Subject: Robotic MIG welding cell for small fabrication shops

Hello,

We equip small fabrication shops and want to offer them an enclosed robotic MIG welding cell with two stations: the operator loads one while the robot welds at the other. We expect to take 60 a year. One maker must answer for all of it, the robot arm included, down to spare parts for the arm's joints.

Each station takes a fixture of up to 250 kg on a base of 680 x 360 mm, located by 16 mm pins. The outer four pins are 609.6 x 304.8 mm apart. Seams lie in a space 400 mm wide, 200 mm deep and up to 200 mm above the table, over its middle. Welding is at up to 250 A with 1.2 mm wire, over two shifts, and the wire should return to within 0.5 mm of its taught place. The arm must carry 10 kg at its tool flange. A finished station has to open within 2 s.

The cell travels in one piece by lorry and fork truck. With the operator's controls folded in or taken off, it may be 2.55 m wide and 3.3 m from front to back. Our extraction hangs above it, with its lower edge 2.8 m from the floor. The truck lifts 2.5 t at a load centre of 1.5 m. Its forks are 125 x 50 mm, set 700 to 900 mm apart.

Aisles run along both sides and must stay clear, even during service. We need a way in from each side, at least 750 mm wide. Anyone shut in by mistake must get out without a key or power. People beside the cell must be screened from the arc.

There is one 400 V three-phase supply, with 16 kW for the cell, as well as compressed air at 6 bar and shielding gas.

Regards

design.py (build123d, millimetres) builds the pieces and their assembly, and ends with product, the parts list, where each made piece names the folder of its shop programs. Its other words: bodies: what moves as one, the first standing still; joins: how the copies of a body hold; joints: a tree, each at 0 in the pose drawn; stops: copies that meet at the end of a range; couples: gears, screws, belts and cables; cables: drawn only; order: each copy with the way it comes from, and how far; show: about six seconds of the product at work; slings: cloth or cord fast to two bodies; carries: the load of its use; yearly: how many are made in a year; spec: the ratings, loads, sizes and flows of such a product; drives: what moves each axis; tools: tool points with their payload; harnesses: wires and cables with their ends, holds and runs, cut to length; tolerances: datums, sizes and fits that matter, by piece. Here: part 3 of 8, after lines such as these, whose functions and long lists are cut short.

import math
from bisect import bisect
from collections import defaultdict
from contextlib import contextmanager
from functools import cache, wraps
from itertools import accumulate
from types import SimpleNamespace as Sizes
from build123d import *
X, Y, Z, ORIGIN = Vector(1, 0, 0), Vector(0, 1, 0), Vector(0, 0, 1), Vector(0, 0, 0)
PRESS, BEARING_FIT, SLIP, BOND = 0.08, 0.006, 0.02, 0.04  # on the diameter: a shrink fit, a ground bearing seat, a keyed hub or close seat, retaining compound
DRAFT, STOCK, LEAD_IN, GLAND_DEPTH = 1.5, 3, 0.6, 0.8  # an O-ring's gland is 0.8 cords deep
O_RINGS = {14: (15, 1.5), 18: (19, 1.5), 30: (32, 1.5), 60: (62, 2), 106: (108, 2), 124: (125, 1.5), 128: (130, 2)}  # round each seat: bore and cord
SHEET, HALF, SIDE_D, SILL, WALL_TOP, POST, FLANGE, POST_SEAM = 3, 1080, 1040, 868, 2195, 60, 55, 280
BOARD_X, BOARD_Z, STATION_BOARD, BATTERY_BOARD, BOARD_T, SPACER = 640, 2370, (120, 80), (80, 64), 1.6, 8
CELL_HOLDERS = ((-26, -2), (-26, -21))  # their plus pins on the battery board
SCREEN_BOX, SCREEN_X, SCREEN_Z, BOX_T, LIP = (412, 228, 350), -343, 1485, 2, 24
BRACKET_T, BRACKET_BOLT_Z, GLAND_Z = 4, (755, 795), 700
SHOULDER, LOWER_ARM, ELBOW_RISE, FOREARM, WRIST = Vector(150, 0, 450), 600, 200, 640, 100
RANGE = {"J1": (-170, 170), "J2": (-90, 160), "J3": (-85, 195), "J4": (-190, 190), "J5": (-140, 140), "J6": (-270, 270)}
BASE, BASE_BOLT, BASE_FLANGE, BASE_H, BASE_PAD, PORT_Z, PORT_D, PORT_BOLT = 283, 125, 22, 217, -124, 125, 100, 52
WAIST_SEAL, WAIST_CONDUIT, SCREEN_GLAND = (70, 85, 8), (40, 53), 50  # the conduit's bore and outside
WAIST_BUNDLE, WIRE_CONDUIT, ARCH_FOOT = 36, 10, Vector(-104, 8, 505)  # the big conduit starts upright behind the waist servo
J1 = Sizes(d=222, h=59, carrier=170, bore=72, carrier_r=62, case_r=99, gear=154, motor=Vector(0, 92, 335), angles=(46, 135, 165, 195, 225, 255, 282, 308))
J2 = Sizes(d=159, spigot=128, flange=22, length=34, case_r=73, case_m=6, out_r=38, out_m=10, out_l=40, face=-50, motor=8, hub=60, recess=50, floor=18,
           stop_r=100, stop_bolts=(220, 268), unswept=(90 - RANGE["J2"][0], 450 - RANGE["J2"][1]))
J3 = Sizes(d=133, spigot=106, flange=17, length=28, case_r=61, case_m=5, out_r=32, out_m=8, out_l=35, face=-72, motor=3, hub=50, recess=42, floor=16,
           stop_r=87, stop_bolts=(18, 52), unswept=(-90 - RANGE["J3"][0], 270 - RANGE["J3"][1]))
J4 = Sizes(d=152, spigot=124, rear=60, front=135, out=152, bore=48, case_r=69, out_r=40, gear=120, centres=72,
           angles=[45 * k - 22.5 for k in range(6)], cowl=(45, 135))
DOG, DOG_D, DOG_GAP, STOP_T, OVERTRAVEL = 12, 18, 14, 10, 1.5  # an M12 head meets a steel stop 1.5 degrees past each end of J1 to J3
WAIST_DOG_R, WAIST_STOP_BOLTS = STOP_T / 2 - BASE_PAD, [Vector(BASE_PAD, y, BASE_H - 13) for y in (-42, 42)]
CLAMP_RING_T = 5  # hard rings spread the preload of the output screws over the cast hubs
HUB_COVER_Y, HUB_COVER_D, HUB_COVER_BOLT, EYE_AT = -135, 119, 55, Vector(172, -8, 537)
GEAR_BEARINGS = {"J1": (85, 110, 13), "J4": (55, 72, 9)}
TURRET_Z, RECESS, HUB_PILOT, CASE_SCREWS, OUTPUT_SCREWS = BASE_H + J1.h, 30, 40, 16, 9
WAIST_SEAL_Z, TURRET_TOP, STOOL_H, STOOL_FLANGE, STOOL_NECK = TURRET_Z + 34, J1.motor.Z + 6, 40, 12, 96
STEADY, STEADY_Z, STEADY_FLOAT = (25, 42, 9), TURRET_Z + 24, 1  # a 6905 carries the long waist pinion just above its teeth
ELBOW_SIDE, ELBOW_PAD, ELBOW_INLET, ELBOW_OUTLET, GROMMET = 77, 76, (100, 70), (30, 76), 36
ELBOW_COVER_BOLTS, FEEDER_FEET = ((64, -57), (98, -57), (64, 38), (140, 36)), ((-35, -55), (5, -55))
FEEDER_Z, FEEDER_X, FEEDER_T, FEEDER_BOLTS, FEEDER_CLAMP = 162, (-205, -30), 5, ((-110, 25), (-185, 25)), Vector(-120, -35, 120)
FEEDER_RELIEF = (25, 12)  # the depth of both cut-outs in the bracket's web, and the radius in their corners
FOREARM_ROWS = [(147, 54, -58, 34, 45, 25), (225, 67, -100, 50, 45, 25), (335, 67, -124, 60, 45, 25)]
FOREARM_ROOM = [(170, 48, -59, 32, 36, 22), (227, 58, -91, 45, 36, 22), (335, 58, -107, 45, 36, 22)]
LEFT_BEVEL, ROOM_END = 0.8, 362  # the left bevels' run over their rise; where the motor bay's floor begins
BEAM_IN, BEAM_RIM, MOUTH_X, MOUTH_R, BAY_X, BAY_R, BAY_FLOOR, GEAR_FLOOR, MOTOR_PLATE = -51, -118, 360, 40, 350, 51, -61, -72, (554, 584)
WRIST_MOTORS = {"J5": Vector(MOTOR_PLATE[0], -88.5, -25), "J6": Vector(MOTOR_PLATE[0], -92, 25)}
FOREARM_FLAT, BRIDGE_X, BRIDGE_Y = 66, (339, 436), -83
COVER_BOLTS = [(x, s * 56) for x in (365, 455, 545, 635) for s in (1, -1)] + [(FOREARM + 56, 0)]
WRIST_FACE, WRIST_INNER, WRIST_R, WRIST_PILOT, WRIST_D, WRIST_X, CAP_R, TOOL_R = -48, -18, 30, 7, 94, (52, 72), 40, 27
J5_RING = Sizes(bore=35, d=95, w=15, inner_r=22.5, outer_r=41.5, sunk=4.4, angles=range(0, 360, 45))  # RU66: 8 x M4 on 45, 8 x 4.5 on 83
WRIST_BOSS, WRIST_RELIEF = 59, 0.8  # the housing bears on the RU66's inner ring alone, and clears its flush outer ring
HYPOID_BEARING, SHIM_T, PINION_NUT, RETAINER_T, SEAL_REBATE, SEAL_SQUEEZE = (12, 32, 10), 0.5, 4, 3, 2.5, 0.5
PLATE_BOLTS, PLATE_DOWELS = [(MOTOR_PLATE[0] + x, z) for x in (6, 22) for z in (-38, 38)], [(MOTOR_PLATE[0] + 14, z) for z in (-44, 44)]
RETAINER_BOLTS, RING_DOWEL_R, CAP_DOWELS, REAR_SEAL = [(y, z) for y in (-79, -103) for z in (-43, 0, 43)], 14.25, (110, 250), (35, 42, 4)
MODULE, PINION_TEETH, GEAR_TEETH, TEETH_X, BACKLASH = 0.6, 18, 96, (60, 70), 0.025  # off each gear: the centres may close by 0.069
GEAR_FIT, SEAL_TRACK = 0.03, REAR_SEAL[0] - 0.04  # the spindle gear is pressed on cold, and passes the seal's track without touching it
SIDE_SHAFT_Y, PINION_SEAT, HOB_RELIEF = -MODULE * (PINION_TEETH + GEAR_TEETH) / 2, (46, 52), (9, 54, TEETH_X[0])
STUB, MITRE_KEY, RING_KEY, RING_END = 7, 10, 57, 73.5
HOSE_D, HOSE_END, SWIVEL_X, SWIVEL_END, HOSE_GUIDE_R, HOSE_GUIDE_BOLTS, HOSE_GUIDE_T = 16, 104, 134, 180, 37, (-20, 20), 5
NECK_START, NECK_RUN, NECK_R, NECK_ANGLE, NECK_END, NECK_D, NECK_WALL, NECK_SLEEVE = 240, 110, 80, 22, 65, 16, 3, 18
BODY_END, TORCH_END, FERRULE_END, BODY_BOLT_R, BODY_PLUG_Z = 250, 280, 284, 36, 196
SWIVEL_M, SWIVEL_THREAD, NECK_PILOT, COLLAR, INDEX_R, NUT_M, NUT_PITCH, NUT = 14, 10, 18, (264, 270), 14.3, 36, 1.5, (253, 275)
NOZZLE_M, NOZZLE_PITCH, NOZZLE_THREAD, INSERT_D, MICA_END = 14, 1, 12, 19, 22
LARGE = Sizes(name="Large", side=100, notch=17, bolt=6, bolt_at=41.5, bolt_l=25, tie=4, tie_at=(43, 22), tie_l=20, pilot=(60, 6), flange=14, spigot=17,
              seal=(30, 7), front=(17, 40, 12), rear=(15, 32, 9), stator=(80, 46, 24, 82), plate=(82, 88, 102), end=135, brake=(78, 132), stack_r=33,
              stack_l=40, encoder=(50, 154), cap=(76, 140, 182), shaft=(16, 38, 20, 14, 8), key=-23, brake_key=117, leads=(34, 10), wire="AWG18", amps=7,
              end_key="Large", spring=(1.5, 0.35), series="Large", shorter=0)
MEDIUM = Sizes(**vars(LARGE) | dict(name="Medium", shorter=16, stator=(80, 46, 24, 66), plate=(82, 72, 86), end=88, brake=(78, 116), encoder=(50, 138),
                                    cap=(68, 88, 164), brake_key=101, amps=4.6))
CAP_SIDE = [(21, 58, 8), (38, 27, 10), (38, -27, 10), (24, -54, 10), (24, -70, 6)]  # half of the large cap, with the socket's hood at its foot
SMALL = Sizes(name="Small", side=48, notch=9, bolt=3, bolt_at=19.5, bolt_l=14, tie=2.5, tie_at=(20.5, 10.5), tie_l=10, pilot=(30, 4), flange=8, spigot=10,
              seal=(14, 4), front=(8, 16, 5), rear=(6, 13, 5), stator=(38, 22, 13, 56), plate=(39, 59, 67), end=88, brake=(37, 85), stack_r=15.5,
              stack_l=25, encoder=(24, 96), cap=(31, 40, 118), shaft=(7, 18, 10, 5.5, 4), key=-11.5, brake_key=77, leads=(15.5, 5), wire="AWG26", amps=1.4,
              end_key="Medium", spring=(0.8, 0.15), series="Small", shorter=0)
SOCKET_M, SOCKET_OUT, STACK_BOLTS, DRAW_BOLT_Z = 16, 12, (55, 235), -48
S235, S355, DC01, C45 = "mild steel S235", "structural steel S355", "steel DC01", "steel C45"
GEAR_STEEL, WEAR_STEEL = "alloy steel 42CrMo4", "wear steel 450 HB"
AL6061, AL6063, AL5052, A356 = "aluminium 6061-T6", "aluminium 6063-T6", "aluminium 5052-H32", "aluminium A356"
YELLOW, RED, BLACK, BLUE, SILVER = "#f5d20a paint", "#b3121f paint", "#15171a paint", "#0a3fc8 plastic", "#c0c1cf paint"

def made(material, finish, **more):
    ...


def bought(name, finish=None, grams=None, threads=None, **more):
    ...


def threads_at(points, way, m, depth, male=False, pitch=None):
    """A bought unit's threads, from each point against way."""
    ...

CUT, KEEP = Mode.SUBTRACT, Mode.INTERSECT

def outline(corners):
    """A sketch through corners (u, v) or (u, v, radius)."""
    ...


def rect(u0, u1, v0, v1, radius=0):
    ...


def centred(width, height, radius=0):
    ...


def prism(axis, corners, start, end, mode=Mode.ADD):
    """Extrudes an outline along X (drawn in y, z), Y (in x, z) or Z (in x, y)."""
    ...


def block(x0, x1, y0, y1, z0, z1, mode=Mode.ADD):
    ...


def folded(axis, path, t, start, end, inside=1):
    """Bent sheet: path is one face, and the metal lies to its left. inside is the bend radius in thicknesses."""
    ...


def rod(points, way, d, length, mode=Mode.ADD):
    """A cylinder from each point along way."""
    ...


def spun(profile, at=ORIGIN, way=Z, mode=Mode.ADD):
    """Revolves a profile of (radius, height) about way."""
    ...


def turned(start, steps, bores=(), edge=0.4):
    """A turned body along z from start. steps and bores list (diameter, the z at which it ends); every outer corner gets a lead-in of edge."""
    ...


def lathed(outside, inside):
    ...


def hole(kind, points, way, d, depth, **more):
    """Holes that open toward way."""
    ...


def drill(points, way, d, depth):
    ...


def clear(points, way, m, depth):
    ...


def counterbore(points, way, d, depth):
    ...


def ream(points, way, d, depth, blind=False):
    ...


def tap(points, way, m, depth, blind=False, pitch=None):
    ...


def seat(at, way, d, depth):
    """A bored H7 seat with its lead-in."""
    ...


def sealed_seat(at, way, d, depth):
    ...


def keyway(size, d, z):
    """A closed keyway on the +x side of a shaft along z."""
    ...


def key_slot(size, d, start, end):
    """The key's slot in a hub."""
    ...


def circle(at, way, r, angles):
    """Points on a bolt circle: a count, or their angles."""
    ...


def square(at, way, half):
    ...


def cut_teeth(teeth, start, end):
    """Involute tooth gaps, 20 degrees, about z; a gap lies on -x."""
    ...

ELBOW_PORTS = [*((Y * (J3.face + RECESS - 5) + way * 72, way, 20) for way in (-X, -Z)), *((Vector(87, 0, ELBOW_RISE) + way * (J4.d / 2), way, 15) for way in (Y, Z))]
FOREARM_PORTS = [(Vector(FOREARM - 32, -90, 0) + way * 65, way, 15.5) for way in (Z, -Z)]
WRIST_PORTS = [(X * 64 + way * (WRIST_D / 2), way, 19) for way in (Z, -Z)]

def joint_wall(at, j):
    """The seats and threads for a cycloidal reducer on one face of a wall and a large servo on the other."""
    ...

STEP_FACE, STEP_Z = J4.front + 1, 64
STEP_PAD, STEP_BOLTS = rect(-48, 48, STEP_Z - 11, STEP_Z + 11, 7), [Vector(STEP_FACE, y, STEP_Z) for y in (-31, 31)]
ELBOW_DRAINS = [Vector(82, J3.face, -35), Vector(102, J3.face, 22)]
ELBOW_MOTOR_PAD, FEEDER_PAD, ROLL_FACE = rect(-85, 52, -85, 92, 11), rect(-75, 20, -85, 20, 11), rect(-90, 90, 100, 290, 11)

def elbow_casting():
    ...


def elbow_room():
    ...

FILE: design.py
@made(A356, YELLOW)
def make_elbow():
    axis, motor = Z * ELBOW_RISE, Vector(J4.rear, 0, ELBOW_RISE - J4.centres)
    with BuildPart() as elbow:
        add(elbow_casting())
        add(elbow_room(), mode=CUT)
        block(-80, 150, -90, J3.face, -80, 300, CUT)
        block(40, 170, ELBOW_SIDE, 100, -80, 60, CUT)
        prism("Y", ELBOW_MOTOR_PAD, J3.motor, 20, CUT)
        prism("Z", FEEDER_PAD, ELBOW_PAD, 90, CUT)
        prism("X", ROLL_FACE, 40, J4.rear, CUT)
        prism("X", ROLL_FACE, J4.front, 150, CUT)
        prism("X", STEP_PAD, STEP_FACE, 150, CUT)
        tap(STEP_BOLTS, X, 4, 10)
        joint_wall(ORIGIN, J3)
        sealed_seat(axis + X * J4.front, X, J4.spigot, 57)
        seat(axis + X * (J4.front - 57), X, GEAR_BEARINGS["J4"][1] + BOND, GEAR_BEARINGS["J4"][2])
        seat(axis + X * J4.rear, -X, 63, 10)
        clear(circle(axis + X * J4.front, X, J4.case_r, J4.angles), X, 6, J4.front - J4.rear)
        sealed_seat(motor, -X, SMALL.pilot[0], 34)
        tap(square(motor, X, SMALL.bolt_at), -X, SMALL.bolt, 7, blind=True)
        seat((ELBOW_INLET[0], -56, ELBOW_INLET[1]), -Y, GROMMET, 24)
        counterbore([(54, *ELBOW_OUTLET)], -X, GROMMET, 20)
        drill(ELBOW_DRAINS, -Y, 6, 40)  # these drain the cable room, and hold the casting on the mill
        tap([(x, ELBOW_SIDE, z) for x, z in ELBOW_COVER_BOLTS], Y, 4, 9, blind=True)
        tap([(x, y, ELBOW_PAD) for x, y in FEEDER_FEET], Z, 6, 13, blind=True)
        tap(circle(axis + X * J4.rear, X, J4.case_r, J4.cowl), -X, 4, 10, blind=True)
        for at, way, depth in ELBOW_PORTS:
            tap([at], way, 8, depth, pitch=1)
    return elbow.part


MOTOR_BAY = [(BAY_X, -BAY_R, 12), (FOREARM - 31, -BAY_R, 10.5), (FOREARM - 60, 0, 52), (FOREARM - 31, BAY_R, 10.5), (BAY_X, BAY_R, 12)]
WRIST_PAD = rect(530, 720, -80, 80, 11)


def bay(stock=0):
    r = BAY_R - stock
    return [(BAY_X + stock, -r, 12), (FOREARM + r, -r, r), (FOREARM + r, r, r), (BAY_X + stock, r, 12)]


def facets(x, half, right, right_half, left, left_half):
    """A station of the forearm. Top and bottom are drafted from the parting y = 0; the right bevels lie at 45 degrees."""
    slope = math.tan(math.radians(DRAFT))
    near, far = (left - LEFT_BEVEL * (half - left_half)) / (1 - LEFT_BEVEL * slope), (right + half - right_half) / (1 - slope)
    upper = [(left, left_half), (near, half - slope * near), (0, half), (far, half + slope * far), (right, right_half)]
    return Plane.YZ.offset(x) * outline(upper + [(y, -z) for y, z in upper[::-1]])


@cache
def forearm_casting():
    """A faceted tube, whose left side stops at the mouth. The right side goes on as a beam, beside which the torch hose bends."""
    _, half, right, *_ = last = FOREARM_ROWS[-1]
    inside, slope = BEAM_IN + STOCK, math.tan(math.radians(DRAFT))
    with BuildPart() as casting:
        loft([facets(*row) for row in (*FOREARM_ROWS, (FOREARM, *last[1:]))], ruled=True)
        revolve(Plane.YZ.offset(FOREARM) * outline([(0, 0), (0, half), (right, half + slope * right), (right, 0)]), Axis(X * FOREARM, Y), 180)
        prism("Z", [(MOUTH_X, 80), (MOUTH_X, inside, MOUTH_R), (730, inside), (730, 80)], -80, 80, CUT)
    return casting.part


@cache
def forearm_room():
    last = FOREARM_ROOM[-1]
    with BuildPart() as room:
        loft([facets(*row) for row in (*FOREARM_ROOM, (MOUTH_X + MOUTH_R + 10, *last[1:]))], ruled=True)
        prism("Z", [(ROOM_END, -140), (ROOM_END, BEAM_IN + STOCK, 5), (500, BEAM_IN + STOCK), (500, -140)], -80, 80, CUT)
    return room.part

@made(A356, YELLOW)
def make_forearm():
    centre = X * FOREARM
    with BuildPart() as forearm:
        add(forearm_casting())
        block(J4.out, 720, BEAM_RIM, 80, -FOREARM_FLAT, FOREARM_FLAT, KEEP)  # the parting is skimmed flat
        prism("Y", WRIST_PAD, BEAM_IN, 0, CUT)
        add(forearm_room(), mode=CUT)
        prism("Y", bay(), BEAM_RIM, GEAR_FLOOR, CUT)
        prism("Y", MOTOR_BAY, BEAM_RIM, BAY_FLOOR, CUT)
        seat(X * J4.out, -X, 62, 7.2)
        seat(X * (J4.out + 7.2), -X, 54, 13)
        tap(circle(X * J4.out, X, J4.out_r, 6), -X, 6, 18)
        seat(centre + Y * BEAM_IN, Y, J5_RING.d, J5_RING.w - (WRIST_FACE - BEAM_IN))
        ledge = WRIST_FACE - J5_RING.w
        seat(centre + Y * ledge, Y, 72, ledge - GEAR_FLOOR + 1)
        tap(circle(centre + Y * ledge, Y, J5_RING.outer_r, J5_RING.angles), Y, 4, ledge - GEAR_FLOOR + 1)
        counterbore([(x, BEAM_IN, z) for x, z in PLATE_BOLTS], Y, 10, 5)
        clear([(x, BEAM_IN, z) for x, z in PLATE_BOLTS], Y, 5, BEAM_IN - BAY_FLOOR)
        ream([(x, BEAM_IN, z) for x, z in PLATE_DOWELS], Y, 4, BEAM_IN - BAY_FLOOR)
        for at, way, depth in FOREARM_PORTS:
            tap([at], way, 8, depth, pitch=1)
        tap([(x, BEAM_RIM, z) for x, z in COVER_BOLTS], -Y, 4, 9, blind=True)
        tap([(BRIDGE_X[1], BEAM_IN + STOCK, 0)], Y, 6, BEAM_IN - GEAR_FLOOR + 2 * STOCK)
    return forearm.part


# ---------------------------------------------------------------- The arm's covers and brackets

STAY_FEET, STAY_Z, STAY_T, STAY_RISE, STAY_CLAMPS = ((-125, 0), (-88, -88)), TURRET_Z + 36, 8, 18, ((-220, -75), (-40, -185))
CLAMP_RISE, CONDUIT_RISE, ARCH_BOLTS = 24, 34, [Vector(-182, ARCH_FOOT.Y + y, STAY_Z + STAY_T) for y in (-10, 10)]


@made(AL5052, YELLOW)
def make_forearm_cover():
    with BuildPart() as cover:
        prism("Y", [(BAY_X - 8, -61, 14), (FOREARM + 61, -61, 61), (FOREARM + 61, 61, 61), (BAY_X - 8, 61, 14)], -SHEET, 0)
        clear([(x, 0, z) for x, z in COVER_BOLTS], Y, 4, SHEET)
    return cover.part


@made(DC01, "zinc steel")
def make_cable_bridge():
    ties, bolt = BRIDGE_X
    with BuildPart() as bridge:
        folded("Z", [(bolt + 9, BAY_FLOOR), (bolt - 16, BAY_FLOOR), (bolt - 16, BRIDGE_Y), (ties + 14, BRIDGE_Y)], BOX_T, -9, 9)
        prism("Y", rect(ties - 8, ties + 17, -29, 29, 2), BRIDGE_Y - BOX_T, BRIDGE_Y)
        prism("Y", rect(ties - 20, ties + 8, -21, 21, 2), BRIDGE_Y - BOX_T, BRIDGE_Y, CUT)
        clear([(bolt, BAY_FLOOR, 0)], Y, 6, BOX_T)
    return bridge.part


@made(AL5052, YELLOW)
def make_elbow_cover():
    with BuildPart() as cover:
        prism("Y", [(57, -64, 5), (105, -64, 5), (105, -6, 8), (156, 37, 3), (156, 46, 3), (57, 46, 5)], 0, SHEET)
        clear([(x, 0, z) for x, z in ELBOW_COVER_BOLTS], -Y, 4, SHEET)
    return cover.part


@made(AL5052, YELLOW)
def make_step_plate():
    """Covers the seat for a user's bracket, over the elbow's step."""
    with BuildPart() as plate:
        prism("X", rect(-46, 46, STEP_Z - 9, STEP_Z + 9, 5), STEP_FACE, STEP_FACE + BRACKET_T)
        clear(STEP_BOLTS, -X, 4, BRACKET_T)
    return plate.part


@made(AL5052, YELLOW)
def make_hub_cover():
    with BuildPart() as cover:
        rod([ORIGIN], -Y, HUB_COVER_D, BOX_T)
        clear(circle(ORIGIN, Y, HUB_COVER_BOLT, 3), Y, 4, BOX_T)
        drill([ORIGIN], Y, 16, BOX_T)
    return cover.part


def clamp_ring(j):
    outer = j.recess - 1
    with BuildPart() as part:
        rod([ORIGIN], -Y, 2 * outer, CLAMP_RING_T)
        drill([ORIGIN], Y, 2 * (2 * j.out_r - outer), CLAMP_RING_T)
        clear(circle(ORIGIN, Y, j.out_r, OUTPUT_SCREWS), Y, j.out_m, CLAMP_RING_T)
    return part.part


@made(WEAR_STEEL, "blackened steel")
def make_j2_clamp_ring():
    return clamp_ring(J2)


@made(WEAR_STEEL, "blackened steel")
def make_j3_clamp_ring():
    return clamp_ring(J3)


@made(S355, "blackened steel")
def make_waist_stop():
    half, low = round(WAIST_DOG_R * math.sin(math.radians(RANGE["J1"][1] + OVERTRAVEL)) - DOG_D / 2), BASE_H - 25
    side = [(56, low, 4), (56, BASE_H, 6), (half + 14, BASE_H + 12, 10), (half, TURRET_Z - DOG - 3, 10), (half, TURRET_Z - 2, 1)]
    with BuildPart() as stop:
        prism("X", side + [(-y, z, r) for y, z, r in side[::-1]], BASE_PAD - STOP_T, BASE_PAD)
        clear(WAIST_STOP_BOLTS, X, 10, STOP_T)
    return stop.part


def stop_bolts(at, j):
    return circle(at, Y, j.stop_r - 3, j.stop_bolts)


def stop_segment(j):
    """Lies round a reducer's case, in the angle that the lower arm never sweeps."""
    spare = OVERTRAVEL + math.degrees(DOG_D / 2 / j.stop_r)
    start, end = j.unswept[0] + spare, j.unswept[1] - spare
    with BuildPart() as stop:
        revolve(Rot(0, -start, 0) * outline(rect(j.d / 2 + 2, j.stop_r + 10, -STOP_T, 0)), Axis(ORIGIN, -Y), end - start)
        clear(stop_bolts(ORIGIN, j), Y, 10, STOP_T)
    return stop.part


@made(S355, "blackened steel")
def make_j2_stop():
    return stop_segment(J2)


@made(S355, "blackened steel")
def make_j3_stop():
    return stop_segment(J3)


@made("PA12", YELLOW)
def make_roll_cowl():
    bolts, r = circle(ORIGIN, X, J4.case_r, J4.cowl), J4.d / 2
    with BuildPart() as cowl:
        spun([(r - 1, 0), (r + 1.5, 0), (r + 1.5, 10, 4), (56, 34), (54, 32.4), (r - 1, 9, 2)], ORIGIN, -X)
        block(-60, 0, -80, 80, -80, -36, CUT)
        rod(bolts, -X, 15, 16)
        clear(bolts, X, 4, 8)
        rod([p - X * 8 for p in bolts], -X, 9, 50, CUT)
    return cowl.part


@made(S355, BLACK)
def make_feeder_bracket():
    depth, radius = FEEDER_RELIEF
    with BuildPart() as bracket:
        folded("X", [(-68, ELBOW_PAD), (-30, ELBOW_PAD), (-30, FEEDER_Z - FEEDER_T), (70, FEEDER_Z - FEEDER_T)], FEEDER_T, FEEDER_X[0], 18, 1.5)
        prism("Y", rect(FEEDER_X[1], 40, FEEDER_Z - depth, FEEDER_Z + depth, radius), -40, 80, CUT)
        prism("Y", rect(-220, -55, ELBOW_PAD - depth, ELBOW_PAD + depth, radius), -70, -28, CUT)
        clear([(x, y, ELBOW_PAD) for x, y in FEEDER_FEET], -Z, 6, FEEDER_T)
        clear([(x, y, FEEDER_Z) for x, y in FEEDER_BOLTS], Z, 8, FEEDER_T)
        tap([FEEDER_CLAMP], -Y, 8, FEEDER_T)
    return bracket.part


@made(S235, BLACK)
def make_cable_stay():
    with BuildPart() as stay:
        prism("Z", [(-110, 30, 10), (-205, 30, 15), (-260, -70, 20), (-100, -205, 40), (-20, -205, 15), (-20, -160, 15), (-72, -120, 20), (-72, -80, 10),
                    (-110, -45, 30)], 0, STAY_T)
        clear([(x, y, 0) for x, y in STAY_FEET], -Z, 8, STAY_T)
        tap([(x, y, 0) for x, y in STAY_CLAMPS], -Z, 8, STAY_T)
        tap([(x, y, 0) for x, y, _ in ARCH_BOLTS], -Z, 6, STAY_T)
    return stay.part


@made(S235, BLACK)
def make_conduit_post():
    face, floor = ARCH_FOOT - X * CONDUIT_RISE, STAY_Z + STAY_T
    with BuildPart() as post:
        folded("Y", [(-194, floor), (face.X, floor), (face.X, face.Z + 14)], STAY_T, face.Y - 20, face.Y + 20, 1.5)
        clear(ARCH_BOLTS, -Z, 6, STAY_T)
        tap([face], X, 8, STAY_T)
    return post.part


@made("free-cutting steel 11SMnPb30", "zinc steel")
def make_stay_spacer():
    with BuildPart() as spacer:
        turned(0, [(18, STAY_RISE)], [(9, STAY_RISE)])
    return spacer.part


PORT_BOX = (130, 130, 3)  # depth, side, wall
LID_BOLTS = [(x, y, PORT_BOX[1] / 2) for x in (-28, 8 - PORT_BOX[0]) for y in (-33, 33)]
BULKHEAD_Z, SLEEVE_Z, BULKHEAD_BOLTS = 24, -29, [(47, -8, 0), (-47, -8, 0)]


@made("PA12", BLACK)
def make_connector_box():
    depth, side, wall = PORT_BOX
    bolts = square(ORIGIN, X, PORT_BOLT)
    with BuildPart() as box:
        prism("X", centred(side, side, 10), -depth, 0)
        prism("X", centred(side - 2 * wall, side - 2 * wall, 7), wall - depth, 0, CUT)
        for p in square(ORIGIN, X, side / 2 - 13):
            prism("X", rect(p.Y - 13, p.Y + 13, p.Z - 13, p.Z + 13, 10), -depth, 0)
        clear(bolts, X, 5, 8)
        rod([p - X * 8 for p in bolts], -X, 16, depth, CUT)
        posts = [(-depth / 2 + u, side / 2 - wall - SPACER, v) for u, v in board_holes(BATTERY_BOARD)]
        rod(posts, Y, 7, SPACER)
        rod(posts, Y, 2.3, SPACER + 1, CUT)
        prism("X", rect(-38.3, 38.3, BULKHEAD_Z - 25.3, BULKHEAD_Z + 25.3, 3), -depth, wall - depth, CUT)
        clear([(-depth, y, BULKHEAD_Z + z) for y, z, _ in BULKHEAD_BOLTS], -X, 4, wall)
        rod([(-depth, 0, SLEEVE_Z)], X, GROMMET + 8, 8)
        rod([(-depth, 0, SLEEVE_Z)], X, GROMMET, 8, CUT)
        prism("Z", rect(14 - depth, -34, -40, 40, 6), side / 2 - wall, side / 2, CUT)
        rod(LID_BOLTS, -Z, 8, 10)
        rod(LID_BOLTS, -Z, 2.3, 9, CUT)
    return box.part


@made(DC01, "zinc steel")
def make_port_plate():
    """Shuts the base's hand hole, and earths the screens of the arm's cables on its bare, masked face."""
    with BuildPart() as plate:
        prism("X", centred(PORT_BOX[1], PORT_BOX[1], 10), 0, SHEET)
        drill([ORIGIN], -X, SCREEN_GLAND + 0.5, SHEET)
        clear(square(ORIGIN, X, PORT_BOLT), -X, 5, SHEET)
    return plate.part


@made(AL5052, BLACK)
def make_connector_lid():
    depth, side, _ = PORT_BOX
    with BuildPart() as lid:  # opens for the encoder battery
        prism("Z", rect(2 - depth, -22, -48, 48, 5), side / 2, side / 2 + BOX_T)
        clear(LID_BOLTS, -Z, 3, BOX_T)
    return lid.part


def board_holes(size):
    return [(a * (size[0] / 2 - 5), b * (size[1] / 2 - 5)) for a in (1, -1) for b in (1, -1)]


def bare_board(size, pegs=()):
    with BuildPart() as board:
        prism("Z", centred(*size), 0, BOARD_T)
        drill([(u, v, 0) for u, v in board_holes(size)], -Z, 3.2, BOARD_T)
        if pegs:
            drill(pegs, -Z, 2.65, BOARD_T)
    return board.part


@made("FR4", "green board")
def make_battery_board():
    return bare_board(BATTERY_BOARD, [(x + u, y + v, 0) for x, y in CELL_HOLDERS for u, v in ((2.75, 6), (49.25, -6))])


@made("FR4", "green board")
def make_station_board():
    return bare_board(STATION_BOARD)


# ---------------------------------------------------------------- Wrist


def bay_section(inset, radius):
    return rect(BEAM_RIM + inset, BAY_FLOOR - inset, inset - BAY_R, BAY_R - inset, radius)


MOTOR_PLATE_OUTLINE, SEAL_LAND = rect(BEAM_RIM + 0.3, BAY_FLOOR, 0.3 - BAY_R, BAY_R - 0.3, 1), bay_section(3, 3)


@made(AL6061, "aluminium")
def make_motor_plate():
    """The gear case's rear wall. It carries both servos, and each hypoid pinion in a pair of angular-contact bearings of its own."""
    (rear, front), (_, race, width), pilot = MOTOR_PLATE, HYPOID_BEARING, SMALL.pilot[1] + 0.5
    with BuildPart() as plate:
        prism("X", MOTOR_PLATE_OUTLINE, rear, front - SEAL_REBATE)
        prism("X", SEAL_LAND, rear, front)
        for at in WRIST_MOTORS.values():
            sealed_seat(at, -X, SMALL.pilot[0], pilot)
            counterbore([at], -X, 26, front - rear - 2 * width + 1)
            seat(at + X * (front - rear), X, race + BOND, 2 * width)
            tap(square(at, X, SMALL.bolt_at), -X, SMALL.bolt, 7, blind=True)
        tap([(front, y, z) for y, z in RETAINER_BOLTS], X, 4, 8, blind=True)
        tap([(x, BAY_FLOOR, z) for x, z in PLATE_BOLTS], Y, 5, 10.5, blind=True)
        ream([(x, BAY_FLOOR, z) for x, z in PLATE_DOWELS], Y, 4, 7, blind=True)
    return plate.part


@made("rubber NBR", "black rubber")
def make_gear_case_seal():
    with BuildPart() as seal:  # squeezed against the bay's floor, both its walls and the cover
        prism("X", bay_section(-SEAL_SQUEEZE, 0), 0, SEAL_REBATE + SEAL_SQUEEZE)
        prism("X", SEAL_LAND, 0, SEAL_REBATE + SEAL_SQUEEZE, CUT)
    return seal.part


@made(S355, "blackened steel")
def make_bearing_retainer():
    with BuildPart() as retainer:
        prism("X", bay_section(0.5, 1), 0, RETAINER_T)
        drill([(0, at.Y, at.Z) for at in WRIST_MOTORS.values()], -X, 27, RETAINER_T)
        clear([(0, y, z) for y, z in RETAINER_BOLTS], -X, 4, RETAINER_T)
    return retainer.part


WRIST_RING = [(WRIST_FACE + WRIST_RELIEF, -31), (-22, -WRIST_D / 2, 40), (WRIST_D / 2, -WRIST_D / 2, WRIST_D / 2), (WRIST_D / 2, WRIST_D / 2, WRIST_D / 2),
              (-22, WRIST_D / 2, 40), (WRIST_FACE + WRIST_RELIEF, 31)]
WRIST_HUB = [(WRIST_X[0], -WRIST_R), (WRIST_X[0], WRIST_R), (-WRIST_R, WRIST_R, WRIST_R), (-WRIST_R, -WRIST_R, WRIST_R)]


@made(AL6061, YELLOW)
def make_wrist_housing():
    rear, front = WRIST_X
    with BuildPart() as housing:
        prism("X", WRIST_RING, rear, front)
        prism("Y", WRIST_HUB, WRIST_FACE + WRIST_RELIEF, WRIST_INNER)
        rod([Y * WRIST_FACE], Y, WRIST_BOSS, WRIST_RELIEF)
        rod([Y * WRIST_FACE], -Y, J5_RING.bore, WRIST_PILOT)
        seat(X * front, X, 60, 14)
        seat(X * (front - 14), X, REAR_SEAL[1], REAR_SEAL[2])
        counterbore([X * front], X, REAR_SEAL[0] + 1, front - rear + 1)
        hole("bore", [(front, SIDE_SHAFT_Y, 0)], X, 22 + SLIP, front - 14)
        counterbore([(front, SIDE_SHAFT_Y, 0)], X, 20.5, front + 11)
        seat(Y * (WRIST_FACE - WRIST_PILOT), -Y, 22 + BOND, SIDE_SHAFT_Y - 14 - WRIST_FACE + WRIST_PILOT)
        counterbore([Y * (WRIST_FACE - WRIST_PILOT)], -Y, 20, 21)
        clear(circle(Y * WRIST_FACE, Y, J5_RING.inner_r, J5_RING.angles[1:]), -Y, 4, WRIST_INNER - WRIST_FACE)
        counterbore(circle(Y * WRIST_INNER, Y, J5_RING.inner_r, J5_RING.angles[1:]), Y, 8, 7)
        ream(circle(Y * (WRIST_FACE - WRIST_PILOT), Y, RING_DOWEL_R, 4), -Y, 3, 6, blind=True)
        tap(circle(X * front, X, CAP_R, 4), X, 4, 12, blind=True)
        ream(circle(X * front, X, CAP_R, CAP_DOWELS), X, 4, 8, blind=True)
        for at, way, depth in WRIST_PORTS:
            tap([at], way, 8, depth, pitch=1)
        tap(circle(X * front, X, HOSE_GUIDE_R, HOSE_GUIDE_BOLTS), X, 4, front - rear)
    return housing.part


@made(AL6061, BLACK)
def make_wrist_cap():
    with BuildPart() as cap:
        turned(WRIST_X[1], [(WRIST_D, 92)], [(65 + SLIP, 82), (58, 85), (62, 92)], LEAD_IN)
        counterbore(circle(Z * 92, Z, CAP_R, 4), Z, 8, 5)
        clear(circle(Z * 92, Z, CAP_R, 4), Z, 4, 20)
        ream(circle(Z * 92, Z, CAP_R, CAP_DOWELS), Z, 4, 20)
    return cap.part


@made(C45, "blackened steel")
def make_tool_spindle():
    with BuildPart() as spindle:
        turned(WRIST_X[0] + 1, [(SEAL_TRACK, TEETH_X[0] - 0.5), (REAR_SEAL[0] + GEAR_FIT, 72), (40 + BEARING_FIT, 82), (48, 93), (63, WRIST)], [(27, WRIST)], LEAD_IN)
        tap(circle(Z * WRIST, Z, TOOL_R, 4), Z, 4, 7)  # hollow tool flange: 63 pilot, four M4 on a 54 circle, one dowel
        ream([(TOOL_R, 0, WRIST)], Z, 4, 7)
    return spindle.part


@made(GEAR_STEEL, "steel")
def make_spindle_gear():
    with BuildPart() as gear:
        turned(60, [(MODULE * (GEAR_TEETH + 2), 70), (45, 72)], [(REAR_SEAL[0], 72)], 0.3)
        cut_teeth(GEAR_TEETH, *TEETH_X)
    return gear.part


@made(GEAR_STEEL, "steel")
def make_side_shaft():
    with BuildPart() as shaft:
        turned(6, [(STUB - BOND, 14), (8 + BEARING_FIT, 21), (9.8, PINION_SEAT[0]), (10 + BEARING_FIT, PINION_SEAT[1]), (11.4, TEETH_X[0]),
                   (MODULE * (PINION_TEETH + 2), TEETH_X[1])], edge=0.3)
        spun(rect(HOB_RELIEF[0] / 2, 7, *HOB_RELIEF[1:]), mode=CUT)
        cut_teeth(PINION_TEETH, *TEETH_X)
        keyway("Small", STUB, MITRE_KEY)
    return shaft.part


@made(GEAR_STEEL, "steel")
def make_cross_shaft():
    end = RING_END - 0.3  # short of the ring gear's face, so that the end screw clamps it and the outer bearing against the shoulder
    with BuildPart() as shaft:
        turned(6, [(STUB - BOND, 14), (8 + BEARING_FIT, 21), (11, 40), (8 - SLIP, end)], edge=0.3)
        keyway("Small", STUB, MITRE_KEY)
        keyway("Long", 8, RING_KEY)
        tap([Z * end], Z, 4, 8, blind=True)
    return shaft.part


# ---------------------------------------------------------------- Torch


@made("phenolic laminate", "#101a30 plastic")
def make_torch_mount():
    with BuildPart() as mount:
        turned(97, [(86, 135)], [(63.1, WRIST), (28, 131), (40.1, 135)], LEAD_IN)
        counterbore(circle(Z * 135, Z, TOOL_R, 4), Z, 8, 21.5)
        clear(circle(Z * 135, Z, TOOL_R, 4), Z, 4, 35)
        ream([(TOOL_R, 0, 135)], Z, 4, 35)
        tap(circle(Z * 135, Z, BODY_BOLT_R, range(0, 360, 90)), Z, 4, 11, blind=True)
        ream(circle(Z * 135, Z, BODY_BOLT_R, [20]), Z, 4, 10, blind=True)
    return mount.part


BODY_PLUGS = [(Z * BODY_PLUG_Z + way * 29, way) for way in (X, Y, -X, -Y)]


def spanner_holes(round_d, z, d, depth):
    """Four blind holes for a pin spanner."""
    for way in circle(ORIGIN, Z, 1, 4):
        counterbore([Z * z + way * (round_d / 2)], way, d, depth)


@made(AL6061, "aluminium")
def make_torch_body():
    """A housing only: the insulator keeps it dead."""
    with BuildPart() as torch:
        turned(131, [(40, 135), (88, 142), (58, 205), (54, 225), (48, BODY_END)], [(32 + BOND, NECK_START), (42.4, BODY_END)])
        clear(circle(Z * 142, Z, BODY_BOLT_R, range(0, 360, 90)), Z, 4, 7)
        ream(circle(Z * 142, Z, BODY_BOLT_R, [20]), Z, 4, 7)
        for at, way in BODY_PLUGS:  # the epoxy is injected here
            drill([at], way, 6, 14)
        spanner_holes(54, 215, 5, 4)
    return torch.part


@made("phenolic laminate", "brown plastic")
def make_torch_insulator():
    with BuildPart() as bush:
        turned(SWIVEL_END - 4, [(32, NECK_START), (42, BODY_END)], [(25, SWIVEL_END - 1), (28 + BOND, NECK_START + 4), (NUT_M + 0.4, BODY_END)])
    return bush.part


@made("brass C360", "brass", threads=threads_at([Z * COLLAR[0]], Z, NUT_M, COLLAR[0] - BODY_END, True, NUT_PITCH))
def make_torch_conductor():
    """Carries the welding current from the swivel's shoulder to the neck's collar: two bare brass faces, each screwed tight round its gas seal."""
    (rear, cord), (front, _) = O_RINGS[SWIVEL_M], O_RINGS[NECK_PILOT]
    step, room = GLAND_DEPTH * cord, 2 * cord + 0.6
    with BuildPart() as conductor:
        turned(SWIVEL_END, [(28, NECK_START + 4), (NUT_M, COLLAR[0])],
               [(rear + room, SWIVEL_END + step), (SWIVEL_M - 1, NECK_START - 1), (NECK_PILOT, COLLAR[0] - step), (front + room, COLLAR[0])], 0.3)
        tap([Z * (SWIVEL_END + step)], -Z, SWIVEL_M, SWIVEL_THREAD + 1, blind=True, pitch=1)
        ream([(INDEX_R, 0, COLLAR[0])], Z, 3, 7, blind=True)
    return conductor.part


@made("brass C360", "brass")
def make_neck_ferrule():
    """Brazed to the neck in a jig, with its index hole square to the bend."""
    with BuildPart() as ferrule:
        turned(NECK_START, [(NECK_PILOT - SLIP, COLLAR[0]), (NUT_M - 2, COLLAR[1]), (22, FERRULE_END)], [(NECK_D - 2 * NECK_WALL, COLLAR[1]), (NECK_D + 0.1, FERRULE_END)])
        drill([(INDEX_R, 0, COLLAR[1])], Z, 3.1, COLLAR[1] - COLLAR[0])  # any neck goes onto any torch's pin
    return ferrule.part


NUT_THREAD = COLLAR[0] + 2 - NUT[0]


@made("brass C360", "brass", threads=threads_at([Z * NUT[0]], -Z, NUT_M, NUT_THREAD, False, NUT_PITCH))
def make_neck_nut():
    with BuildPart() as nut:
        turned(NUT[0], [(40, NUT[1])], [(NUT_M - NUT_PITCH, COLLAR[1]), (22.5, NUT[1])])
        tap([Z * NUT[0]], -Z, NUT_M, NUT_THREAD, pitch=NUT_PITCH)
    return nut.part


@made("phenolic laminate", SILVER)
def make_nut_jacket():
    with BuildPart() as jacket:
        turned(BODY_END + 0.5, [(48, 268), (44, TORCH_END)], [(40 + BOND, NUT[1]), (22.5, TORCH_END)])
        spanner_holes(48, 262, 4, 1.5)
    return jacket.part


@made("PA12", "black plastic")
def make_hose_guide():
    """Takes J5's bend in its bell mouth, 55 mm from the hose's fitting, and lines the spindle against the welding current."""
    rear, bore = WRIST_X[0], HOSE_D / 2 + 2.5
    mouth, bolts = rear - HOSE_GUIDE_T - 1, circle(Z * rear, Z, HOSE_GUIDE_R, HOSE_GUIDE_BOLTS)
    with BuildPart() as guide:
        prism("Z", [(0, -16), (HOSE_GUIDE_R + 4, -20, 6), (HOSE_GUIDE_R + 4, 20, 6), (0, 16)], rear - HOSE_GUIDE_T, rear - 1)
        rod([Z * mouth], Z, 33, HOSE_GUIDE_T, CUT)
        spun([(bore, HOSE_END - 1), (11.6, mouth, 4.5), (17, mouth, 0.8), (17, rear - 1), (13, rear - 1), (13, HOSE_END - 1, 1)])
        rod(bolts, -Z, 10, 1)
        clear(bolts, Z, 4, HOSE_GUIDE_T)
    return guide.part


def along_neck(d, bore, start, end):
    """A tube on the neck's centre line, from start on its first straight to end on its second."""
    with BuildLine() as path:
        run = Line((start, 0), (NECK_RUN, 0))
        bend = JernArc(run @ 1, run % 1, NECK_R, -NECK_ANGLE)
        PolarLine(bend @ 1, end, -NECK_ANGLE)
    with BuildSketch(Plane.YZ.offset(start)) as section:
        Circle(d / 2)
        Circle(bore / 2, mode=CUT)
    sweep(section.sketch, Plane.XZ * path.wire())


@made("copper", "copper")
def make_torch_neck():
    with BuildPart() as neck:
        along_neck(NECK_D, NECK_D - 2 * NECK_WALL, COLLAR[1] - NECK_START, NECK_END)
    return neck.part


@made("brass C360", "brass", threads=threads_at([Z * NOZZLE_THREAD], Z, NOZZLE_M, NOZZLE_THREAD - NOZZLE_PITCH, True, NOZZLE_PITCH))
def make_gas_diffuser():
    with BuildPart() as diffuser:
        turned(-12, [(9.9, 0), (NOZZLE_M, NOZZLE_THREAD), (12, 32)], [(5, 32)])
        tap([Z * 32], Z, 6, 10, blind=True)
        hole("stopped", [Z * -12], -Z, 7, 31)  # the gas passes round the liner
        drill([(6, 0, 16)], X, 3, 12)
    return diffuser.part


@made("brass C360", "brass", threads=threads_at([Z * NOZZLE_THREAD], Z, NOZZLE_M, NOZZLE_THREAD - 2, False, NOZZLE_PITCH))
def make_nozzle_insert():
    """The nozzle's thread. It is live; the mica tube round it runs on for 10 mm."""
    with BuildPart() as insert:
        turned(0, [(INSERT_D + PRESS, NOZZLE_THREAD)], [(NOZZLE_M + 0.6, 2), (NOZZLE_M - NOZZLE_PITCH, NOZZLE_THREAD)], 0.3)
        tap([Z * NOZZLE_THREAD], Z, NOZZLE_M, NOZZLE_THREAD - 2, pitch=NOZZLE_PITCH)
    return insert.part


@bought("silicone-bonded mica tube 22 x 19 x 60, for 500 C", "#b9ad8f plastic", 11)
def make_nozzle_insulator():
    with BuildPart() as tube:
        turned(-38, [(22 + PRESS, MICA_END)], [(INSERT_D, MICA_END)], 0.3)
    return tube.part


@made("copper", "nickel")
def make_gas_nozzle():
    with BuildPart() as nozzle:
        lathed([(13, -38), (13.5, -37.5), (13.5, -10), (12.5, -9), (12.5, 40), (10, 62)],
               [(11.3, -38), (11, -37.7), (11, MICA_END), (10, MICA_END), (10, 33), (8, 36), (8, 62)])
    return nozzle.part


# ---------------------------------------------------------------- Servos


def tie_points(s, z, mirrored=1):
    return [(a * s.tie_at[0], a * mirrored * s.tie_at[1], z) for a in (1, -1)]


def fluted(s):
    """The servo's square, with a flute at each corner for the mounting screw."""
    half, inner = s.side / 2, s.side / 2 - s.notch
    corner = [(half, inner, 1), (inner, inner, s.notch / 3), (inner, half, 1)]
    return [(c * u - n * v, n * u + c * v, r) for c, n in ((1, 0), (0, 1), (-1, 0), (0, -1)) for u, v, r in corner]


def servo_flange(s):
    with BuildPart() as flange:
        turned(-s.pilot[1], [(s.pilot[0] - 0.04, 0), (2 * s.side, s.flange), (s.stator[0] - 0.04, s.spigot)],
               [(s.seal[0], s.seal[1] - s.pilot[1]), (s.seal[0] - 2, s.spigot - s.front[2]), (s.front[1] + BOND, s.spigot)])
        prism("Z", centred(s.side, s.side, s.notch / 2), -s.pilot[1], s.spigot, KEEP)
        clear(square(ORIGIN, Z, s.bolt_at), -Z, s.bolt, s.flange)
        counterbore(tie_points(s, 0), -Z, 2 * s.tie, s.tie + 0.5)
        clear(tie_points(s, 0), -Z, s.tie, s.flange)
    return flange.part


def servo_housing(s):
    with BuildPart() as housing:
        turned(s.flange, [(2 * s.side, s.end)], [(s.stator[0], s.plate[1]), (s.plate[0], s.end)])
        prism("Z", fluted(s), s.flange, s.end, KEEP)
        tap(tie_points(s, s.flange), -Z, s.tie, 3 * s.tie, blind=True)
        tap(tie_points(s, s.end), Z, s.tie, 3.5 * s.tie, blind=True)
    return housing.part


def servo_plate(s):
    d, start, end = s.plate
    with BuildPart() as plate:
        turned(start, [(d + PRESS, end)], [(s.rear[1] + SLIP, start + s.rear[2] + s.spring[0]), (round(s.rear[1] * 0.82), end)])
        tap(circle(Z * end, Z, s.stack_r, STACK_BOLTS), Z, s.tie, end - start)
        drill([(0, -s.leads[0], end)], Z, s.leads[1], end - start)
    return plate.part


def servo_shaft(s):
    end, reach, rotor, brake, encoder = s.shaft
    with BuildPart() as shaft:
        turned(-reach, [(end - (BOND if s is SMALL else SLIP), -s.pilot[1] - 1), (s.front[0] + BEARING_FIT, s.spigot), (rotor - BOND, s.plate[1] - 2),
                        (s.rear[0] + 2, s.plate[1]), (s.rear[0] + BEARING_FIT, s.plate[2]), (brake - BOND, s.brake[1]), (encoder - BOND, s.encoder[1] - 3)], edge=0.3)
        keyway(s.end_key, end, s.key)
        keyway(s.series, brake, s.brake_key)
        if s is not SMALL:
            tap([Z * -reach], -Z, 6, 12, blind=True)
    return shaft.part


def socket_place(s):
    """The socket is in the end of a small cap and in the side of the others."""
    return Plane((0, 0, s.cap[2])) if s is SMALL else Plane((0, -s.cap[1] / 2, s.encoder[1] + 8), z_dir=-Y)


def servo_cap(s):
    width, height, top = s.cap
    rim, wall, socket = s.end + 2 * s.tie, s.tie, socket_place(s)
    plan = outline(CAP_SIDE + [(-u, v, r) for u, v, r in CAP_SIDE[::-1]] if s is LARGE else centred(width, height, width / 5))
    room = offset(plan, -wall).face()
    with BuildPart() as cap:
        extrude(Pos(0, 0, s.end) * plan, top - s.end, dir=Z)
        chamfer(cap.faces().sort_by(Axis.Z)[-1].edges(), wall)
        prism("Z", fluted(s), s.end, rim)
        if s is not SMALL:
            prism("Z", centred(width - 30, 64, 6), top, top + 2)
        if s is LARGE:
            for y in (-12, 9):
                prism("Y", [(2 - s.side / 2, rim), (s.side / 2 - 2, rim), (width / 2, top - 10), (-width / 2, top - 10)], y, y + 3)
        if s is MEDIUM:
            spun([(0, rim), (s.plate[0] / 2 + 3, rim), (s.plate[0] / 2 + 3, s.brake[1] + 7, 3), (0, s.brake[1] + 7)])
        rod([Z * s.end], Z, s.plate[0] - 2, max(s.tie, s.brake[1] + 3 - s.end), CUT)
        extrude(Pos(0, 0, top - wall - 1) * room, top - wall - 1 - s.end - 3 * (s is LARGE), dir=-Z, mode=CUT)
        clear(tie_points(s, rim), Z, s.tie, 2 * s.tie)
        drill([socket.origin], socket.z_dir, SOCKET_M + 0.3, wall + 1)
    return cap.part


def ring(d, bore, start, end):
    with BuildPart() as part:
        turned(start, [(d, end)], [(bore, end)], 0)
    return part.part


def servo_stator(s):
    d, bore, start, end = s.stator
    with BuildPart() as stator:
        turned(start, [(d - 4, start + 6), (d - BOND, end - 6), (d - 4, end)], [(bore + 3, start + 6), (bore, end - 6), (bore + 3, end)], 0.8)
    return stator.part


def servo_rotor(s):
    return ring(s.stator[1] - 1, s.shaft[2], s.stator[2] + 6, s.stator[3] - 6)

def brake_body(s):
    d, end = s.brake
    with BuildPart() as brake:
        turned(s.plate[2], [(d, end)], [(d * 0.4, end - 7), (d * 0.72, end - 3), (d * 0.4, end)], 0)
        clear(circle(Z * end, Z, s.stack_r, STACK_BOLTS), Z, s.tie, end - s.plate[2])
        block(-s.leads[1] / 2, s.leads[1] / 2, -d, -0.37 * d, s.plate[2], end, CUT)  # the stator's leads pass here
    return brake.part


def brake_disc(s):
    d, end = s.brake
    with BuildPart() as disc:
        turned(s.plate[2] + 2, [(d * 0.3, end - 6.8), (d * 0.7, end - 3.2), (d * 0.3, end - 1)], [(s.shaft[3], end - 1)], 0)
        key_slot(s.name, s.shaft[3], s.plate[2], end)
    return disc.part


def encoder_body(s):
    d, end = s.encoder
    with BuildPart() as encoder:
        turned(s.brake[1], [(s.brake[0], s.brake[1] + 2), (d, end)], edge=0)
        rod([Z * s.brake[1]], Z, 2 * s.shaft[4] + 0.4, end - s.brake[1] - 2, CUT)
        clear(circle(Z * s.brake[1], Z, s.stack_r, STACK_BOLTS), -Z, s.tie, 2)
        block(-s.leads[1] / 2, d, -d, -d / 2 - 0.5, s.brake[1], end, CUT)
    return encoder.part


def encoder_hub(s):
    return ring(2 * s.shaft[4], s.shaft[4], s.brake[1] + 0.5, s.encoder[1] - 3)


def lead_bush(s):
    return ring(s.leads[1] - BOND, 0.8 * s.leads[1], *s.plate[1:])


def shaft_seal(s):
    return ring(s.seal[0], s.front[0], -s.pilot[1], s.seal[1] - s.pilot[1])


def wave_spring(s):
    """Three waves behind the rear bearing's sliding outer ring, drawn 0.3 into it."""
    (gap, t), outer, inner = s.spring, s.rear[1] / 2 - 0.15, round(s.rear[1] * 0.82) / 2 - 0.2
    r, low, high = (outer + inner) / 2, -0.3, gap - t
    wave = [(-2 * r, high), (-0.95 * r, high), (-0.55 * r, low), (-0.45 * r, low), (0.45 * r, high), (0.55 * r, high), (0.95 * r, low), (2 * r, low)]
    with BuildPart() as spring:
        turned(-1, [(2 * outer, gap + 1)], [(2 * inner, gap + 1)], 0)
        prism("Y", wave + [(x, z + t) for x, z in wave[::-1]], -2 * r, 2 * r, KEEP)
    return spring.part


TAG_T = 0.4


def tag_tip(s):
    return Vector(-1.3 * s.tie, 0, 3 * s.tie)


def earth_tag(s):
    with BuildPart() as tag:
        rod([ORIGIN], Z, 2 * s.tie, TAG_T)
        folded("Y", [(tag_tip(s).X, tag_tip(s).Z), (tag_tip(s).X, 0), (0, 0)], TAG_T, -0.4 * s.tie, 0.4 * s.tie)
        rod([ORIGIN], Z, s.tie + 0.2, TAG_T, CUT)
    return tag.part


SHELL_LUG = Vector(11.4, 0, -5)


@bought("tinned earthing ring 16 with solder lug", "nickel", 0.5)
def make_shell_tag():
    with BuildPart() as tag:  # earths the socket's shell, and so the cable's screens
        rod([ORIGIN], -Z, SOCKET_M + 4, TAG_T)
        folded("Y", [(0, -TAG_T), (SHELL_LUG.X, -TAG_T), (SHELL_LUG.X, SHELL_LUG.Z)], TAG_T, -1.5, 1.5)
        rod([ORIGIN], -Z, SOCKET_M + 0.2, TAG_T, CUT)
    return tag.part


@bought("M17 hybrid servo socket, 14 pins, 630 V", "nickel", 25, threads_at([ORIGIN], Z, SOCKET_M, 7.5, True, 1))
def make_servo_socket():
    with BuildPart() as socket:
        turned(-7.5, [(SOCKET_M, 0), (22, 3), (18, SOCKET_OUT)], edge=0)
    return socket.part


@bought("socket lock nut M16 x 1", "nickel", 3, threads_at([ORIGIN], Z, SOCKET_M, 2.5, pitch=1))
def make_socket_nut():
    with BuildPart() as nut:
        hexagon(19, -2.5, 0)
        rod([ORIGIN], -Z, SOCKET_M, 2.5, CUT)
    return nut.part


def inner_ring(bore, d, width):
    return ring(bore + 0.32 * (d - bore), bore, 0, width)


def outer_ring(bore, d, width):
    return ring(d, bore + 0.32 * (d - bore) + 0.1, 0, width)


FLOATING = {size: f"anti-creep ball bearing {number}-2Z, with two O-rings in its outer ring" for size, number in (("Large", 6002), ("Small", 686))}


def floating_ring(bore, d, width):
    """Only its two rubber rings press on the seat: they keep it from turning there, and let it slide as the housing warms."""
    with BuildPart() as part:
        add(outer_ring(bore, d, width))
        for z in (0.15 * width, 0.7 * width):
            spun(rect(d / 2 - 0.5, (d + SLIP) / 2 + BEARING_FIT, z, z + 0.15 * width))
    return part.part


@made(AL6061, BLACK)
def make_large_servo_flange():
    return servo_flange(LARGE)


@made(AL6063, BLACK)
def make_large_servo_housing():
    return servo_housing(LARGE)


@made(AL6061, "aluminium")
def make_large_bearing_plate():
    return servo_plate(LARGE)


@made(C45, "steel")
def make_large_servo_shaft():
    return servo_shaft(LARGE)


@made("PA12", "#e01b3c plastic")
def make_large_encoder_cap():
    return servo_cap(LARGE)


@bought("frameless servo motor 80 x 58, 1.3 kW, 4 N m, to 6000 rpm, 200 V, 7 A", "copper", 1500)
def make_large_stator():
    return servo_stator(LARGE)


@bought("frameless servo motor 80 x 58, 1.3 kW, 4 N m, to 6000 rpm, 200 V, 7 A", "steel", 480)
def make_large_rotor():
    return servo_rotor(LARGE)


@bought("power-off brake 24 V, 6 N m", "blackened steel", 750)
def make_large_brake():
    return brake_body(LARGE)


@bought("power-off brake 24 V, 6 N m", "steel", 90)
def make_large_brake_disc():
    return brake_disc(LARGE)


@bought("absolute multi-turn encoder 50 mm, 5 V, battery backed", "aluminium", 130)
def make_large_encoder():
    return encoder_body(LARGE)


@bought("absolute multi-turn encoder 50 mm, 5 V, battery backed", "steel", 10)
def make_large_encoder_hub():
    return encoder_hub(LARGE)


@bought("radial shaft seal 17 x 30 x 7", "black rubber", 8, material="rubber NBR")
def make_large_shaft_seal():
    return shaft_seal(LARGE)


@bought("silicone lead bush 8 x 10", "white rubber", 0.5, material="silicone")
def make_large_lead_bush():
    return lead_bush(LARGE)


@bought("bearing preload wave washer for a 32 seat, 60 N", "blackened steel", 0.8, material="spring steel", flexible=True)
def make_large_wave_washer():
    return wave_spring(LARGE)


@bought("toothed solder tag M4", "nickel", 0.3, material="brass C260")
def make_large_earth_tag():
    return earth_tag(LARGE)


@bought("BEARING 6203")
def make_large_front_bearing_inner():
    return inner_ring(*LARGE.front)


@bought("BEARING 6203")
def make_large_front_bearing_outer():
    return outer_ring(*LARGE.front)


@bought(FLOATING["Large"], "steel", 9)
def make_large_rear_bearing_inner():
    return inner_ring(*LARGE.rear)


@bought(FLOATING["Large"], "steel", 21)
def make_large_rear_bearing_outer():
    return floating_ring(*LARGE.rear)


@made(AL6061, YELLOW)
def make_motor_stool():
    """The neck and flange on which the waist servo stands."""
    (pilot, depth), (bore, cord) = LARGE.pilot, O_RINGS[LARGE.pilot[0]]
    with BuildPart() as stool:
        turned(-depth, [(pilot - 0.04, 0), (STOOL_NECK, STOOL_H - STOOL_FLANGE), (2 * LARGE.side, STOOL_H)],
               [(44, STOOL_H - depth - 2), (pilot, STOOL_H - GLAND_DEPTH * cord), (bore + 2 * cord + 0.6, STOOL_H)])
        prism("Z", centred(LARGE.side, LARGE.side, LARGE.notch / 2), -depth, STOOL_H, KEEP)
        clear(square(Z * STOOL_H, Z, LARGE.bolt_at), Z, LARGE.bolt, STOOL_FLANGE)
    return stool.part


@made(AL6063, BLACK)
def make_medium_servo_housing():
    return servo_housing(MEDIUM)


@made(C45, "steel")
def make_medium_servo_shaft():
    return servo_shaft(MEDIUM)


@made("PA12", "#e01b3c plastic")
def make_medium_encoder_cap():
    return servo_cap(MEDIUM)


@bought("frameless servo motor 80 x 42, 0.85 kW, 2.6 N m, to 6000 rpm, 200 V, 4.6 A", "copper", 1050)
def make_medium_stator():
    return servo_stator(MEDIUM)


@bought("frameless servo motor 80 x 42, 0.85 kW, 2.6 N m, to 6000 rpm, 200 V, 4.6 A", "steel", 315)
def make_medium_rotor():
    return servo_rotor(MEDIUM)


@made(AL6061, BLACK)
def make_small_servo_flange():
    return servo_flange(SMALL)


@made(AL6063, BLACK)
def make_small_servo_housing():
    return servo_housing(SMALL)


@made(AL6061, "aluminium")
def make_small_bearing_plate():
    return servo_plate(SMALL)


@made(C45, "steel")
def make_small_servo_shaft():
    return servo_shaft(SMALL)


@made("PA12", "#e01b3c plastic")
def make_small_encoder_cap():
    return servo_cap(SMALL)


@bought("frameless servo motor 38 x 43, 200 W, 0.48 N m, to 6000 rpm, 200 V, 1.4 A", "copper", 210)
def make_small_stator():
    return servo_stator(SMALL)


@bought("frameless servo motor 38 x 43, 200 W, 0.48 N m, to 6000 rpm, 200 V, 1.4 A", "steel", 65)
def make_small_rotor():
    return servo_rotor(SMALL)


@bought("power-off brake 24 V, 0.6 N m", "blackened steel", 110)
def make_small_brake():
    return brake_body(SMALL)


@bought("power-off brake 24 V, 0.6 N m", "steel", 10)
def make_small_brake_disc():
    return brake_disc(SMALL)


@bought("absolute multi-turn encoder 24 mm, 5 V, battery backed", "aluminium", 20)
def make_small_encoder():
    return encoder_body(SMALL)


@bought("absolute multi-turn encoder 24 mm, 5 V, battery backed", "steel", 2)
def make_small_encoder_hub():
    return encoder_hub(SMALL)


@bought("radial shaft seal 8 x 14 x 4", "black rubber", 2, material="rubber NBR")
def make_small_shaft_seal():
    return shaft_seal(SMALL)


@bought("silicone lead bush 4 x 5", "white rubber", 0.1, material="silicone")
def make_small_lead_bush():
    return lead_bush(SMALL)


@bought("bearing preload wave washer for a 13 seat, 15 N", "blackened steel", 0.05, material="spring steel", flexible=True)
def make_small_wave_washer():
    return wave_spring(SMALL)


@bought("toothed solder tag M2.5", "nickel", 0.1, material="brass C260")
def make_small_earth_tag():
    return earth_tag(SMALL)


@bought("BEARING 688")
def make_small_front_bearing_inner():
    return inner_ring(*SMALL.front)


@bought("BEARING 688")
def make_small_front_bearing_outer():
    return outer_ring(*SMALL.front)


@bought(FLOATING["Small"], "steel", 0.8)
def make_small_rear_bearing_inner():
    return inner_ring(*SMALL.rear)


@bought(FLOATING["Small"], "steel", 1.9)
def make_small_rear_bearing_outer():
    return floating_ring(*SMALL.rear)


# ---------------------------------------------------------------- Reducers, gear sets and bearings

J1_REDUCER = "hollow cycloidal reducer size 50C with centre gear and pinion, 125:1, 490 N m"
J2_REDUCER = "cycloidal reducer 159 across, 159:1, 500 N m"
J3_REDUCER = "cycloidal reducer size 25N, 126:1, 245 N m"
J4_REDUCER = "hollow cycloidal reducer with spur input stage, 80:1"
J5_GEARS, J6_GEARS, MITRES = "hypoid reducer set 80:1", "hypoid reducer set 9:1", "case-hardened spiral mitre gearbox set 1:1, 2.5 N m"
ANGULAR_CONTACT = "angular-contact ball bearing 7201 B, 12 x 32 x 10, for pairing with light preload"
STEADY_BEARING = "thin-section ball bearing 6905-2Z, 25 x 42 x 9"
J5_BEARING, J6_BEARING = "sealed crossed roller bearing RU66, 35 x 95 x 15", "crossed roller bearing RB4010, 40 x 65 x 10"


@bought(J1_REDUCER, "blackened steel", 7200)
def make_j1_carrier():
    with BuildPart() as carrier:
        turned(-5, [(90, 0), (J1.carrier, 18), (J1.carrier + 10, 36), (J1.carrier, 52), (84, 73)], [(J1.bore - 6, 45), (J1.bore, 73)], 0)
        counterbore(circle(Z * 52, Z, J1.carrier_r, 6), Z, 17.5, 12)
        clear(circle(Z * 52, Z, J1.carrier_r, 6), Z, 10, 52)
    return carrier.part


@bought(J1_REDUCER, BLACK, 6000, threads_at(circle(Z * J1.h, Z, J1.case_r, J1.angles), Z, 8, 20))
def make_j1_case():
    with BuildPart() as case:
        turned(1, [(J1.d, J1.h), (J1.gear + 10, J1.h + 3)], [(J1.carrier + 0.1, 17.95), (J1.carrier + 10.1, 36.05), (J1.carrier + 0.1, 53),
                                                             (J1.gear + 2, J1.h + 3)], 0)
        rod([(0, J1.motor.Y, J1.h)], Z, 34, 3, CUT)
        tap(circle(Z * J1.h, Z, J1.case_r, J1.angles), Z, 8, 20)
    return case.part


@bought(J1_REDUCER, "steel", 1300)
def make_j1_centre_gear():
    with BuildPart() as gear:
        turned(52.5, [(104, 60), (J1.gear, 73), (91, 77), (GEAR_BEARINGS["J1"][0] + BEARING_FIT, 90)], [(85, 73.5), (J1.bore + 2, 90)], 0)
    return gear.part


def motor_gear(s, steps, play=0):
    """A pinion whose sleeve is keyed to a servo's shaft: a large one has a draw bolt. Steps run from its tip toward the servo."""
    with BuildPart() as gear:
        turned(steps[0], [*steps[1:-1], (steps[-1], -s.pilot[1] - 1 - play)])
        rod([ORIGIN], -Z, s.shaft[0], s.shaft[1] + play, CUT)
        key_slot(s.name, s.shaft[0], -s.shaft[1] - play, 0)
        if s is LARGE:
            counterbore([Z * steps[0]], -Z, 11, DRAW_BOLT_Z - steps[0])
            clear([Z * DRAW_BOLT_Z], -Z, 6, -DRAW_BOLT_Z - s.shaft[1])
    return gear.part


@bought(J1_REDUCER, "steel", 300)
def make_j1_pinion():
    (bore, _, width), shoulder = STEADY, STEADY_Z - J1.motor.Z - STOOL_H
    return motor_gear(LARGE, [-57 - STOOL_H, (2 * J1.motor.Y - J1.gear - 0.4, -44 - STOOL_H), (bore + 3, shoulder),
                              (bore + BEARING_FIT, shoulder + width), bore - 0.4])


@bought(STEADY_BEARING, "steel", 15)
def make_j1_pinion_bearing_inner():
    return inner_ring(*STEADY)


@bought(STEADY_BEARING, "steel", 27)
def make_j1_pinion_bearing_outer():
    return outer_ring(*STEADY)


def cycloid_case(j):
    with BuildPart() as case:
        turned(-20, [(j.spigot, 0), (j.d, j.flange)], [(j.spigot - 15.9, -6.05), (j.spigot - 7.9, 8.05), (j.spigot - 15.9, j.flange)], 0)
        clear(circle(ORIGIN, Z, j.case_r, CASE_SCREWS), -Z, j.case_m, j.flange)
    return case.part


def cycloid_output(j):
    with BuildPart() as output:
        turned(-20, [(j.spigot - 16, -6), (j.spigot - 8, 8), (j.spigot - 16, j.flange + 0.5), (j.spigot - 2, j.length), (HUB_PILOT, j.length + 5)], edge=0)
        rod(circle(Z * -20, Z, 31.3, 3), -Z, 36, 7)  # the three crankshafts' spur gears
        rod(circle(Z * -20, Z, 31.3, 3), -Z, 12, 9)
        rod([Z * -20], Z, 26.6, 22, CUT)
        tap(circle(Z * j.length, Z, j.out_r, OUTPUT_SCREWS), Z, j.out_m, 20)
    return output.part


def cycloid_input(j):
    return motor_gear(LARGE, [j.face - j.motor, (18, j.face - j.motor + 14), 26])


@bought(J2_REDUCER, BLACK, 2300)
def make_j2_case():
    return cycloid_case(J2)


@bought(J2_REDUCER, "blackened steel", 3800, threads_at(circle(Z * J2.length, Z, J2.out_r, OUTPUT_SCREWS), Z, J2.out_m, 20))
def make_j2_output():
    return cycloid_output(J2)


@bought(J2_REDUCER, "steel", 140)
def make_j2_pinion():
    return cycloid_input(J2)
